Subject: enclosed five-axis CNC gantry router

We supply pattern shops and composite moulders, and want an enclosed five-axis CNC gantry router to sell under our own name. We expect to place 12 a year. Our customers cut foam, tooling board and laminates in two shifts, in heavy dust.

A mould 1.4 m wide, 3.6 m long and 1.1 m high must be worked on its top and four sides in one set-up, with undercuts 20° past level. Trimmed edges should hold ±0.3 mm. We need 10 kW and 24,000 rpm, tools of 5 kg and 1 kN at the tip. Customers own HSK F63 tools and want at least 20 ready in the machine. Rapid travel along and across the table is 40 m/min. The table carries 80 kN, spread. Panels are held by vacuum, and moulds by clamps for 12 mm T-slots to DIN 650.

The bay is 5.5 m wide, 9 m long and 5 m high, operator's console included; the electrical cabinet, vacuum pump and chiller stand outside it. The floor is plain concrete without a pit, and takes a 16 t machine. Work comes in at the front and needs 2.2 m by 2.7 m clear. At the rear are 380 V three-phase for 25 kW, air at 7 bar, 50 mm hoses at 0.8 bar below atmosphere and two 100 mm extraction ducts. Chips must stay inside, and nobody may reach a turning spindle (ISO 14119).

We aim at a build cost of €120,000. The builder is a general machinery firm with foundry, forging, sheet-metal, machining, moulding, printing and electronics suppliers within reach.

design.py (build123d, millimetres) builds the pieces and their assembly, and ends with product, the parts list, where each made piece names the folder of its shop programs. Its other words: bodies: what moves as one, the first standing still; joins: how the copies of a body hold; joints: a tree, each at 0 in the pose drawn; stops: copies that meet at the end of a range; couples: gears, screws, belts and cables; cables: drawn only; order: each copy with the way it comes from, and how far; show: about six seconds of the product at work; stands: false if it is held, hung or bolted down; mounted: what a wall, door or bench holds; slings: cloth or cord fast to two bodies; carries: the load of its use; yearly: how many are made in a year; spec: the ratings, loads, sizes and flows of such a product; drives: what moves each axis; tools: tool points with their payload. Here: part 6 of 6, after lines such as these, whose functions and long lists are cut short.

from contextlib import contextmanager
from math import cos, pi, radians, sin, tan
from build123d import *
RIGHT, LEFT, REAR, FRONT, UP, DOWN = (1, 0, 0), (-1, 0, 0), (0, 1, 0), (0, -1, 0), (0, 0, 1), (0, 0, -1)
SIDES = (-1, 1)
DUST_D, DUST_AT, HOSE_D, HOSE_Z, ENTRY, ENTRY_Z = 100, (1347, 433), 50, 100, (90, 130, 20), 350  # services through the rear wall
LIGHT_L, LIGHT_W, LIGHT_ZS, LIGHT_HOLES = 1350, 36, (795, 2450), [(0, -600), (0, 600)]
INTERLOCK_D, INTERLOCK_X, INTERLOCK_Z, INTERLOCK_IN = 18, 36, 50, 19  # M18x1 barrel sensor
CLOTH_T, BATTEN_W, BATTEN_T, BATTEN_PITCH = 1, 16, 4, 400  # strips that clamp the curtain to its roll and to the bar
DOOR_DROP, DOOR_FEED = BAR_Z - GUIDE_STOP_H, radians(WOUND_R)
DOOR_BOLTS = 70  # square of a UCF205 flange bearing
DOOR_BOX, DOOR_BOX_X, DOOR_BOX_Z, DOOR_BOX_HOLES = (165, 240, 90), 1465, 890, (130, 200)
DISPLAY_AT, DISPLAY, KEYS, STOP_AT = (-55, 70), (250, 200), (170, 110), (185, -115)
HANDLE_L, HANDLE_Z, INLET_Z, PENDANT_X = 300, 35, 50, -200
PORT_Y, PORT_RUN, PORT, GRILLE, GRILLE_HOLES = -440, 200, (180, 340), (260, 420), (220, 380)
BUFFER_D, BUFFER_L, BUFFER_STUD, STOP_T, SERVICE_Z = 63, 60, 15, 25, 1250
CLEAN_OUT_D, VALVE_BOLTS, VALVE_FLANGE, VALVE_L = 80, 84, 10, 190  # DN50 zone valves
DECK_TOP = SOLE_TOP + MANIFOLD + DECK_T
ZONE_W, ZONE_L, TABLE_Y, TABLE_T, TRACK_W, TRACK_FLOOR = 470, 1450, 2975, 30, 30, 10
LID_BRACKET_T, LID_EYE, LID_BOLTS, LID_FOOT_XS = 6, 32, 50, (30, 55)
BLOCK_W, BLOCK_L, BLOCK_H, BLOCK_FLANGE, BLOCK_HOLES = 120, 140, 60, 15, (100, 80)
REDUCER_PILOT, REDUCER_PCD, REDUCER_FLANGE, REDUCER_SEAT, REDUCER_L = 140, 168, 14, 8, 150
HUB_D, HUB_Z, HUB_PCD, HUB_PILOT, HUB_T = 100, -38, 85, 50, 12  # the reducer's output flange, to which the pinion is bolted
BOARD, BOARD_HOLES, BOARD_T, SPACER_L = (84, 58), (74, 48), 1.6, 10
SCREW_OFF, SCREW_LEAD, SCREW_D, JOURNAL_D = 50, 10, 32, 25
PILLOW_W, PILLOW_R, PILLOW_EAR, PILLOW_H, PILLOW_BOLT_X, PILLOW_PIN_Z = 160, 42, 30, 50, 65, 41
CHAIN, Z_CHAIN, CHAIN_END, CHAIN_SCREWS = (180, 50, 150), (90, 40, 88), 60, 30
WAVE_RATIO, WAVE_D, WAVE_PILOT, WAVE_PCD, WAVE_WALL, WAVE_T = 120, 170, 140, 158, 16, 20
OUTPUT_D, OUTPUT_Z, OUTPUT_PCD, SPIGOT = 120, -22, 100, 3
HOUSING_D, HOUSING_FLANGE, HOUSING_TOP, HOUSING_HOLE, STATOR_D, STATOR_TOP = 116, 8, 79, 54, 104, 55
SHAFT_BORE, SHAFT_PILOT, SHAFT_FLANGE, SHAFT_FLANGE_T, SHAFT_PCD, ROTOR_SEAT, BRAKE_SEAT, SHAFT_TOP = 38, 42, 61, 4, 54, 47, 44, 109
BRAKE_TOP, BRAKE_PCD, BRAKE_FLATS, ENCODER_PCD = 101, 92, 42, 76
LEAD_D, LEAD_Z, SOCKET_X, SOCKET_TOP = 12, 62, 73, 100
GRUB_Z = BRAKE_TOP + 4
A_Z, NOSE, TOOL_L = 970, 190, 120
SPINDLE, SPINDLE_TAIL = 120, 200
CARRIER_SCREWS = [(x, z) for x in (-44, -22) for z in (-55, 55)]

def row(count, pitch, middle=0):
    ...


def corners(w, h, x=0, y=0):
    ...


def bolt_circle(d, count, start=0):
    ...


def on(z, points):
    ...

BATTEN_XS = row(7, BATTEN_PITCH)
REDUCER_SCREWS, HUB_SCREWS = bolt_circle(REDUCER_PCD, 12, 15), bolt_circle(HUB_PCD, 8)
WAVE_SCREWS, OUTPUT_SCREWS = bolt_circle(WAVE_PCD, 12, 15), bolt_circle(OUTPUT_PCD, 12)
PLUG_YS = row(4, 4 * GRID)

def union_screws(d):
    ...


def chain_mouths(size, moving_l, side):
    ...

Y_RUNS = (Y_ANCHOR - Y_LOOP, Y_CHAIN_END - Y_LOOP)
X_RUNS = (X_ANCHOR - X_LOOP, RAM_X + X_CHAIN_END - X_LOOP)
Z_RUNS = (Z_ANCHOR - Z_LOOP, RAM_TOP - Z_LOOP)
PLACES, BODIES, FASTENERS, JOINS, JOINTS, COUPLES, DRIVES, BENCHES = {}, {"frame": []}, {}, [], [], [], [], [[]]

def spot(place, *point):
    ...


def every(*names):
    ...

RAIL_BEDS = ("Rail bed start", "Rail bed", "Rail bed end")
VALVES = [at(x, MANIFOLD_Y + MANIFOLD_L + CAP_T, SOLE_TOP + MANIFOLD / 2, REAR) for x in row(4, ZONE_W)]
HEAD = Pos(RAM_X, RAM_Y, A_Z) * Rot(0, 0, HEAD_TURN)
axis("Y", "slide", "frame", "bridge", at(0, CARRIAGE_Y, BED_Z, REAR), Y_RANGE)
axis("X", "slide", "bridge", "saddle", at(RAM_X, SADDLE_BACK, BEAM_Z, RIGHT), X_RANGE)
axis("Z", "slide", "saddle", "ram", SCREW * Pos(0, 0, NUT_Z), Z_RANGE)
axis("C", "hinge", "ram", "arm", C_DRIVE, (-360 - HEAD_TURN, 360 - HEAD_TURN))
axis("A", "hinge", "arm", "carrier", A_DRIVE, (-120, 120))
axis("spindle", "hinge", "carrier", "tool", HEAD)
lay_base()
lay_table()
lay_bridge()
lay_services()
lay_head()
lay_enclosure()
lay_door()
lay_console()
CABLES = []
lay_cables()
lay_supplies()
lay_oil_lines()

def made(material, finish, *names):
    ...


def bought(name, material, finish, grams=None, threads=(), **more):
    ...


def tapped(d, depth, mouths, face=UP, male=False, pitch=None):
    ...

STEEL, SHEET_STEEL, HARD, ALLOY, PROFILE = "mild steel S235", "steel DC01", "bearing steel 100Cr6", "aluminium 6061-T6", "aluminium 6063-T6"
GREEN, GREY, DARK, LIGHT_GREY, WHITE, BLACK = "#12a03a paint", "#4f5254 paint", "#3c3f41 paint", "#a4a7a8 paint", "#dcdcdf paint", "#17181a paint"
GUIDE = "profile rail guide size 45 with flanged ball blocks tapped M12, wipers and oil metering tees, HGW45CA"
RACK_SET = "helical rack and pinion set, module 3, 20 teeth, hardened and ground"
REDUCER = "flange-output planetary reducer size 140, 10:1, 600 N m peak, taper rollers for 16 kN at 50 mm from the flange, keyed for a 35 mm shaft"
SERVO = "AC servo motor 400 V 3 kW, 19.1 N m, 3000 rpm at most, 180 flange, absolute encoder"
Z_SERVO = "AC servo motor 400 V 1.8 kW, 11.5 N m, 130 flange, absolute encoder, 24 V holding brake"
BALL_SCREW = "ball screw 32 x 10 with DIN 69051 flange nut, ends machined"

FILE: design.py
BALANCER = "nitrogen balance cylinder 50/25 x 1530 with rod clevis"
WAVE = "hollow strain wave reducer size 40, 120:1, 380 N m rated and 800 peak, with crossed-roller bearing for 850 N m of tilt and lip seal"
FRAMELESS = "frameless servo motor 104 x 38, 400 V 1.1 kW, 3.6 N m"
BRAKE = "hollow spring-applied brake 24 V 12 W, 5 N m, hub with two flats"
ENCODER = "hollow absolute multiturn ring encoder 5 V, BiSS-C, with its read-head board"
ELECTROSPINDLE = "liquid-cooled spindle motor 380 V 10 kW, 24000 rpm, HSK F63 drawbar clamp, sealing air, taper blow-off, tool and thermal sensors, side plug-in plate"
DOOR_MOTOR = "worm gear motor 400 V 0.75 kW, 15:1, hollow shaft 25, with brake, hand release and limit encoder"
DOOR_BEARING = "flange bearing UCF205"
DISPLAY_UNIT = "CNC operator display 24 V 20 W"
CURTAIN = "PVC-coated fabric door curtain 2560 x 4200"
GUARD_LOCK = "solenoid guard lock 24 V 8 W, spring-locked, with lock monitoring and latching escape knob"
LID_ACTUATOR = "pneumatic quarter-turn actuator, 35 N m at 6 bar, with end stops and two 24 V reed switches"

product = {
    "name": "Enclosed five-axis CNC gantry router",
    "yearly": 12,
    "pieces": {
        **made(STEEL, "#0d6b2b paint", "Frame post", "Post plate", "End rail", "Side rail", "Side waist rail", "Rear waist rail", "Panel stud",
               "Door header", "Side strip", "Rear strip", "Front strip", "Corner plate"),
        **made(SHEET_STEEL, GREEN, "Front post", "Rear post", "End band", "Side band"),
        **made(SHEET_STEEL, GREY, "Left front panel", "Right front panel", "Lintel", "Door doubler", "Left rear panel", "Right rear panel", "Rear panel", "Side panel", "Service cover", "Gutter", "Roof tray", "Roof end tray"),
        **made(SHEET_STEEL, WHITE, "Door cheek", "Door hood", "Drive cover", "Cover side", "Sill", "Hatch"),
        **made(SHEET_STEEL, LIGHT_GREY, "Left skin", "Right skin", "Plain skin", "Skin end"),
        **made(SHEET_STEEL, "#77747a paint", "Console case", "Console front"),
        **made(SHEET_STEEL, BLACK, "Port grille"),
        **made(STEEL, DARK, "Wall sole", "Wall beam", "Wall post", "Wall brace", "Wall girt", "Wall end", "Wall pad", "Foot plate", "Stop plate", *RAIL_BEDS, "Tray arm",
               "Cross beam", "Beam flange", "Vacuum beam", "Blind cap", "Port cap", "Deck", "Front tie", "Tie lug", "Magazine post", "Magazine beam",
               "Bridge beam", "Beam rib", "End rib", "Rail pad", "Rack pad", "Ram tube", "Ram rib", "Ram standoff", "Ram plate", "Ram foot", "Ram cap", "Rod lug",
               "Y tray", "X tray", "Y chain bracket", "X chain bracket", "Z chain link", "Roll tube", "Roll disc", "Drive stub", "Idle stub",
               "Magazine lid", "Lid shaft", "Lid bracket", "Bellows shelf"),
        **made(STEEL, GREEN, "Carriage plate", "Carriage end", "Bridge shoe", "Pedestal", "Beam cap", "Saddle plate", "Rail riser", "Saddle upright", "Drive shelf",
               "Saddle gusset", "Striker", "Cylinder bracket", "Z tray", "Cable duct", "Console column"),
        **made(STEEL, "#77747a paint", "Console foot"),
        **made(STEEL, "blackened steel", "Drive plate", "Jack block", "Motor plate", "Bearing block", "Bearing cap", "Nut block", "Y dog", "X dog", "Z dog", "Stop block"),
        **made("steel C45", "blackened steel", "Rotor shaft"),
        **made(PROFILE, WHITE, "Door guide", "Guide stop"),
        **made(PROFILE, "#d9a21e paint", "Bottom bar", "Curtain batten"),
        **made(PROFILE, "aluminium", "Long track", "Cross track", "Tool nest"),
        **made(ALLOY, "aluminium", "Motor housing", "Cable liner"),
        **made(ALLOY, "black anodised aluminium", "Head collar", "Spindle carrier"),
        **made("aluminium A356", BLACK, "Head arm"),
        **made("PA12", "black plastic", "Arm cover"),
        **made("phenolic laminate", "#7d807f plastic", "Table plate"),
        **made("FR4", "green plastic", "Sensor board"),
        **{name: {"bought": standard} for name, standard in FASTENERS.items() if name != "Flange screw M6x10"},
        "Flange screw M6x10": bought("flanged button-head screw M6x10 with serrated face, after ISO 7380-2", "bolt steel 23MnB4", "zinc steel", None, tapped(6, 10, [(0, 0, 0)], male=True)),
        **{name: bought(GUIDE, HARD, "steel") for name in ("Y rail", "X rail", "Z rail")},
        "Guide block": bought(GUIDE, HARD, "steel", 2790, tapped(12, BLOCK_FLANGE, on(BLOCK_H, corners(*BLOCK_HOLES)))),
        **{name: bought(RACK_SET, "steel C45", "blackened steel") for name in ("Y rack", "X rack", "Pinion")},
        "Rack oiler": bought("felt rack lubricator, module 3, with holder and metering tee", "PA6", "#c98a1b plastic", 50),
        "Servo key": bought("parallel key DIN 6885 A 10x8x56", "steel C45", "steel"),
        "Reducer case": bought(REDUCER, STEEL, "#1f4fb0 paint", 9500, tapped(6, REDUCER_FLANGE, on(0, REDUCER_SCREWS), DOWN) + tapped(12, 24, on(REDUCER_L, bolt_circle(200, 4, 45)))),
        "Reducer carrier": bought(REDUCER, HARD, "steel", 4800, tapped(8, 16, on(HUB_Z, HUB_SCREWS), DOWN)),
        "Reducer sun": bought(REDUCER, HARD, "steel", 700),
        "Servo case": bought(SERVO, ALLOY, BLACK, 14500),
        "Servo rotor": bought(SERVO, "steel C45", "steel", 6000),
        "Z servo case": bought(Z_SERVO, ALLOY, BLACK, 8000),
        "Z servo rotor": bought(Z_SERVO, "steel C45", "steel", 3000),
        "Ball screw": bought(BALL_SCREW, HARD, "steel", None, tapped(JOURNAL_D, 25, [(0, 0, PILLOW_H + 24)], male=True, pitch=1.5)),
        "Ball nut": bought(BALL_SCREW, HARD, "steel", 1100),
        **{f"Thrust {name} ring": bought("angular-contact ball bearing pair 7205 DB, 25 x 52 x 30", HARD, "steel", 130) for name in ("inner", "outer")},
        **{f"Steady {name} ring": bought("deep-groove ball bearing 6205-2RS, 25 x 52 x 15", HARD, "steel", 65) for name in ("inner", "outer")},
        **{f"Tail {name} ring": bought("thin-section ball bearing 6809-2RS, 45 x 58 x 7", HARD, "steel", 20) for name in ("inner", "outer")},
        "Screw locknut": bought("precision locknut M25x1.5", "steel C45", "blackened steel", None, tapped(JOURNAL_D, 20, [(0, 0, 20)], pitch=1.5)),
        "Coupling": bought("metal bellows coupling 20/22 with clamp hubs, 60 N m", ALLOY, "aluminium", 350),
        "Ring buffer": bought("polyurethane ring buffer 50/34 x 30", "TPU", "#c98a1b rubber"),
        "Buffer": bought("polyurethane buffer 63 x 60 with M10 stud", "TPU", "#c98a1b rubber", 240, tapped(10, BUFFER_STUD, [(0, 0, 0)], male=True)),
        "Balance cylinder": bought(BALANCER, STEEL, GREEN),
        "Balance rod": bought(BALANCER, "steel C45", "chrome"),
        "Nitrogen bottle": bought("nitrogen receiver 12 l, filled to 10 bar, with fill valve, 16 bar relief valve, 24 V pressure switch and feet", STEEL, BLACK, 9000),
        "Oil pump": bought("central lubrication pump 24 V 20 W, 2 l, with level switch", "PA6", "light grey plastic", 3500),
        "Limit switch": bought("inductive proximity sensor 24 V, 5 mm range, normally closed", "PBT-GF30", "#e07b1a plastic", 40),
        "Wave case": bought(WAVE, HARD, "steel", 2900),
        "Wave output": bought(WAVE, HARD, "steel", 2100, tapped(6, 16, on(OUTPUT_Z, OUTPUT_SCREWS), DOWN)),
        "Wave generator": bought(WAVE, HARD, "steel", 280, tapped(3, 9, on(WAVE_T + SPIGOT, bolt_circle(SHAFT_PCD, 4)))),
        "Head stator": bought(FRAMELESS, "electrical steel M270-35A", "copper", 1000),
        "Head rotor": bought(FRAMELESS, STEEL, "steel", 240),
        "Motor socket": bought("angled M23 motor socket, 630 V 16 A, with earth and a separate 24 V brake pair, M12x1.5 stem", "zinc", "chrome", 110, tapped(LEAD_D, 8, [(HOUSING_D / 2, 0, LEAD_Z)], RIGHT, True, 1.5)),
        "Liner bush": bought("conduit end bush 32 with a rounded mouth", "PA6", "black plastic"),
        "Head brake": bought(BRAKE, STEEL, "blackened steel", 750, tapped(3, 8, on(BRAKE_TOP, bolt_circle(ENCODER_PCD, 3, 60)))),
        "Brake disc": bought(BRAKE, STEEL, "steel", 120),
        "Encoder head": bought(ENCODER, "FR4", "green plastic", 25),
        "Encoder ring": bought(ENCODER, "stainless steel 430", "steel", 45, [t for s in SIDES for t in tapped(3, 8, [(0, 30 * s, GRUB_Z)], (0, s, 0))]),
        "Spindle body": bought(ELECTROSPINDLE, ALLOY, "#808384 paint", 17000, [t for s in SIDES for t in tapped(8, 16, [(x, s * SPINDLE / 2, z) for x, z in CARRIER_SCREWS], (0, s, 0))]),
        "Spindle shaft": bought(ELECTROSPINDLE, HARD, "steel", 6500),

        "Spindle dock": bought("plug-in connector plate of the spindle: 630 V 30 A contacts with earth, signal contacts, two shut-off coolant ports and two air ports", "PBT-GF30", "black plastic", 220),
        "Ram junction": bought("modular bulkhead connector, 630 V 40 A, with power, shielded signal, air and shut-off coolant inserts", ALLOY, LIGHT_GREY, 950),
        "Tool fork": bought("sprung tool fork clip for HSK 63, with a steel sleeve for its screw", "acetal (POM)", "black plastic"),
        "Lid bush": bought("flanged plain bush 20/32", "acetal (POM)", "black plastic"),
        "Lid actuator": bought(LID_ACTUATOR, ALLOY, "aluminium", 1300, tapped(6, 14, on(0, corners(LID_BOLTS, LID_BOLTS)), DOWN)),
        "Lid actuator hub": bought(LID_ACTUATOR, "steel C45", "steel", 700),
        "Tool holder": bought("HSK F63 collet chuck with ER32 collet and clamp nut", HARD, "steel"),
        "Cutter": bought("ball-nose router cutter 16 x 85, two flutes", "tool steel O1", "steel"),
        "Tool setter": bought("tool length sensor 24 V", "stainless steel 304", "steel", 1100),
        **{f"{name} chain {half}": bought(f"{name} energy chain {size[0]} x {size[1]}, R{size[2]}, with steel end brackets and strain-relief combs", "PA6-GF30", "black plastic", None,
                                          [t for s in SIDES for t in tapped(6, 8, chain_mouths(size, runs[1], s), (0, s, 0))] if half == "loop" else ())
           for name, size, runs in (("Y", CHAIN, Y_RUNS), ("X", CHAIN, X_RUNS), ("Z", Z_CHAIN, Z_RUNS)) for half in ("run", "loop")},
        **{f"{hand} bellows": bought(f"{hand.lower()} pleated way cover of coated fabric, 300 shut to 2800 open", "fabric", "black fabric", 3000) for hand in ("Left", "Right")},
        **{f"{end} bellows": bought(f"{end.lower()} pleated way cover of coated fabric, 300 shut to 5400 open", "fabric", "black fabric", 6000) for end in ("Front", "Rear")},
        "Levelling foot": bought("levelling foot M24 with 120 mm pad", STEEL, "zinc steel", None, tapped(24, 74, [(0, 0, 110)], male=True)),
        "Foot nut": bought("hexagon lock nut M24, DIN 934", STEEL, "zinc steel", None, tapped(24, 21.5, [(0, 0, 21.5)])),
        "Clinch nut": {"bought": "CLINCH M5"},
        "Small grommet": bought("cable grommet for a 14 mm hole", "rubber EPDM", "black rubber"),
        "Large grommet": bought("cable grommet for a 25 mm hole", "rubber EPDM", "black rubber"),
        "Strain relief": bought("strain relief sleeve 34/30 for a cable bundle", "rubber NBR", "black rubber"),
        "Board spacer": bought("hexagon spacer M3 x 10, tapped through", "brass C360", "brass", None, tapped(3, SPACER_L, [(0, 0, SPACER_L)])),
        "Zone valve": bought("vacuum solenoid valve DN50, 24 V 20 W, with flange seal, chip strainer, vacuum switch and hose spigot", ALLOY, "aluminium", 2400),
        "Vacuum plug": bought("vacuum table plug 20/40", "rubber NBR", "#d5d7d6 rubber"),
        "Dust hood": bought("flanged in-line extraction hood for 100 mm hose", "ABS", "black plastic", None, tapped(6, 13, on(0, corners(*GRILLE_HOLES)))),
        "Hood plug": bought("duct end plug 100", "LDPE", "black plastic"),
        "Tube lamp": bought("LED machine lamp 24 V 20 W, IP67", "PC", "white plastic", 900),
        "Light strip": bought("green LED light bar 24 V 12 W with diffuser", "PC", "#4dff9a plastic", 500, tapped(4, 9, on(0, LIGHT_HOLES), DOWN)),
        "Stop station": bought("emergency stop station 24 V, two normally closed contacts", "PC", "#c8281e plastic", 250),
        "Door release": bought("door-open push-button station 24 V", "PC", "#1e8a3c plastic", 220),
        "Door switch": bought("inductive safety sensor M18x1, 24 V, 5 mm range, two channels", "brass C360", "chrome", 60, tapped(INTERLOCK_D, INTERLOCK_IN + 40, [(0, 0, 40)], male=True, pitch=1)),
        "Switch nut": bought("sensor lock nut M18x1", "brass C360", "chrome", None, tapped(INTERLOCK_D, 4, [(0, 0, 4)], pitch=1)),
        "Valve block": bought("valve block 24 V: 3/2 and 5/2 solenoid valves for 7 bar air, sealing-air regulator, pressure and coolant flow switches and three quick couplings", ALLOY, "aluminium", 900),
        "Earth lug": bought("crimp ring terminal M6 for a 10 mm2 earth wire", "copper", "zinc steel"),
        **{f"{name} union": bought(f"flanged wall spigot for {d} mm hose, with its clips", "galvanised steel DX51D", "zinc steel", None, tapped(6, 6, on(6, union_screws(d))))
           for name, d in (("Duct", DUST_D), ("Hose", HOSE_D))},
        "Cable entry": bought("rubber edge grommet for a 90 x 130 opening", "rubber EPDM", "black rubber"),
        "Terminal box": bought("terminal box 400 V 63 A with cable glands, earth bar, fieldbus I/O and four Han 24 B sockets", SHEET_STEEL, LIGHT_GREY, 14000),
        "Door motor": bought(DOOR_MOTOR, ALLOY, LIGHT_GREY, 13000, tapped(10, 18, on(0, corners(DOOR_BOLTS, DOOR_BOLTS)), DOWN)),
        "Door motor hub": bought(DOOR_MOTOR, "steel C45", "steel", 1700),
        "Door key": bought("parallel key DIN 6885 A 8x7x50", "steel C45", "steel"),
        "Door bearing": bought(DOOR_BEARING, "cast iron", DARK, 620),
        "Door bearing ring": bought(DOOR_BEARING, HARD, "steel", 110),
        **{name: bought(CURTAIN, "fabric", "#d9a21e plastic", grams) for name, grams in (("Curtain", 400), ("Curtain hem", 40), ("Curtain roll", 9200))},
        "Safety edge": bought("sensing rubber door edge 32 x 30 on its tapped aluminium rail, with radio link, EN 12978", "rubber EPDM", "#d9a21e rubber", 2000, tapped(6, 8, [(x, -BATTEN_W / 2, 0) for x in BATTEN_XS])),
        "Photocell": bought("through-beam door photocell 24 V, sender or receiver", "PC", "#2a2b2e plastic", 40),
        "Guard lock": bought(GUARD_LOCK, "zinc", "#c8281e paint", 450),
        "Lock plunger": bought(GUARD_LOCK, "stainless steel 304", "steel", 90),
        "Door control": bought("door control box 400 V 0.75 kW with inverter, safe torque off, inputs for edge and photocells, and up, stop and down buttons", "PC-ABS V0", "#b9bbbd plastic", 2200, tapped(6, 16, on(0, corners(*DOOR_BOX_HOLES)), DOWN)),
        "Display": bought(DISPLAY_UNIT, "PC-ABS", "#2a2b2e plastic", 1500, tapped(4, 9, on(0, corners(DISPLAY[0] - 14, DISPLAY[1] - 14)), DOWN)),
        "Screen": bought(DISPLAY_UNIT, "PC", "#f2f4f5 plastic"),
        "Key panel": bought("CNC key panel 24 V 2 W, 24 keys", "PC-ABS", "#9a929c plastic", 400, tapped(4, 9, on(0, corners(KEYS[0] - 14, KEYS[1] - 14)), DOWN)),
        "Stop button": bought("emergency stop button 22 mm, 24 V, two normally closed contacts", "PA6", "#c8281e plastic", 60, tapped(22, 15, [(0, 0, 0)], male=True, pitch=1.5)),
        "Button nut": bought("mounting nut M22x1.5", "PA6", "black plastic", None, tapped(22, 6, [(0, 0, 6)], pitch=1.5)),
        "Console handle": bought("bow handle 300 x 16, M6", ALLOY, "aluminium", None, tapped(6, 12, [(0, y, 0) for y in row(2, HANDLE_L)], DOWN)),
        "Handwheel": bought("handwheel pendant 5 V with holding magnet", "ABS", "#26302c plastic", 450),
    },
    "bodies": BODIES,
    "joins": JOINS,
    "joints": JOINTS,
    "stops": [{"joint": "door", "at": DOOR_DROP, "between": ["Bottom bar-1", "Guide stop-1"]}],
    "couples": COUPLES,
    "drives": DRIVES,
    "tools": [{"on": "Spindle shaft-1", "at": spot(HEAD, 0, 0, -NOSE - TOOL_L), "payload_kg": 5}],
    "slings": [["Left bellows-1", "bridge", "saddle"], ["Right bellows-1", "bridge", "saddle"], ["Curtain-1", "door roll", "door"],
               *[[cover, "frame", "bridge"] for cover in every("Front bellows", "Rear bellows")]],
    # The drives stand in a cabinet of their own, whose cables come through the rear wall and plug into the terminal box.
    # 380 V three-phase, 25 kW, 40 A: main switch, 50 A fuses, earth-leakage breaker and filter; each drive has its breaker behind two contactors in series.
    #   Earth: a core in each motor cable, and 10 mm2 wires to bare studs on the wall and on each of the enclosure's four frames; serrated screws bond the panels.
    #   Left Y, right Y, X servo: a 400 V drive each, 12 A and 30 A peak, with braking resistor and dynamic-brake relay; 14 mm hybrid cable, 4 x 2.5 mm2 with earth, and encoder pair.
    #   Z servo: drive of 8 A and 20 A peak, brake output 24 V 1 A; 12 mm hybrid cable, 4 x 1.5 mm2, brake and encoder pairs.
    #   C, A motor: drives of 3 A and 8 A peak, brake outputs 24 V 0.5 A; an 8 mm hybrid cable each to the ram junction, where power and signals part.
    #     From there an 8 mm cable, 4 x 0.75 mm2 and brake pair, goes to the M23 motor socket, with a 4 mm 24 V lead on to the brake; a 5 mm cable, 5 V alone, goes to the encoder.
    #   Spindle: inverter of 22 A with a 15 kJ braking resistor; 12 mm cable, 4 x 4 mm2. From the valve block come two 8 mm coolant hoses, a 6 mm hose that opens
    #     the drawbar and blows the taper clean, and a 4 mm hose of constant sealing air. All unplug at the ram junction, and end in the dock that the spindle plugs onto.
    #   Door motor with brake and limit encoder: the door control, 2 A, on a 6 A breaker behind the emergency stop's contactors; 10 mm cables.
    #     It opens at 0.82 m/s and shuts at 0.25.
    # 24 V, 20 A, from the cabinet's supply, with a fuse for each output: fieldbus I/O in the terminal box.
    #   Inputs: four limit switches, tool setter, nitrogen and air pressure, oil level, coolant flow, the lid's two ends, and four vacuum switches, which hold the feed
    #     if an open zone loses its vacuum (4 and 5 mm); tool locked, collet open and spindle temperature by way of the sensor board (6 mm).
    #   Outputs: eight lamps, 6.7 A (6 mm); four light strips, 2 A (4 mm); four zone valves, 3.3 A, oil pump, 0.8 A, two guard locks, 0.7 A, and two air valves, 0.4 A (5 mm).
    #   Console: display, keys and handwheel, 1.2 A, with network and stop circuit in one 16 mm conduit.
    # Stop circuit, category 1: the console's button and three stop stations lie in series on both channels of the safety relay. It takes the door's torque off at once;
    #   the drives brake all axes (Y within 40 mm) and the spindle (within 3 s); then the brakes drop and the contactors open. Without power, the relays short the X and Y windings.
    # Guard locking, ISO 14119: spindle and axes run only while the door switch senses the shut bar and both locks report their plungers in it.
    #   The locks draw back, and the door may rise, only when a two-channel standstill monitor on the spindle's phases finds it at rest and the axes stand; a power cut leaves them locked.
    #   With the door open the spindle's torque is off, and the axes only creep in set-up mode. Someone shut in pulls the two escape knobs, which stops all, and lifts the 6 kg bar.
    "cables": CABLES,
    "order": BENCHES[0],
    "show": [
        {"light": True, "seconds": 0.3},
        {"move": {"Z": 700, "X": -800, "Y": -200, "A": 60, "C": 60, "spindle": 1440}, "seconds": 1.4},
        {"move": {"Z": 300, "X": 900, "A": -60, "spindle": 2880}, "seconds": 1.6},
        {"move": {"Z": 900, "X": 0, "Y": 2600, "A": 90, "C": -150, "lid": 90, "spindle": 4320}, "seconds": 1.8},
        {"move": {"Z": 0, "Y": 0, "A": 0, "C": 0, "lid": 0, "spindle": 5760}, "seconds": 1.6},
    ],
    "carries": [{"on": every("Table plate"), "newtons": 80000}],
    "stands": False,
    "mounted": every("Levelling foot", "Post plate", "Console foot"),  # the post plates are anchored; feet and console stand by their weight
    "spec": {
        "grams": 15500000,
        "volts": 380,
        "watts": 25000,
        "flows": [{"of": "air", "bar": 0.8, "in": spot(VALVES[2], 0, 0, VALVE_L - 10), "out": [ZONE_W / 2, TABLE_Y + ZONE_L + PLUG_YS[-1], DECK_TOP], "bore": 16}],  # table vacuum: 0.8 bar below the room, drawn toward the valve
        "loads": [{"on": "Spindle shaft-1", "newtons": 1000, "way": RIGHT, "at": spot(HEAD, 0, 0, -NOSE - TOOL_L)}],
    },
}
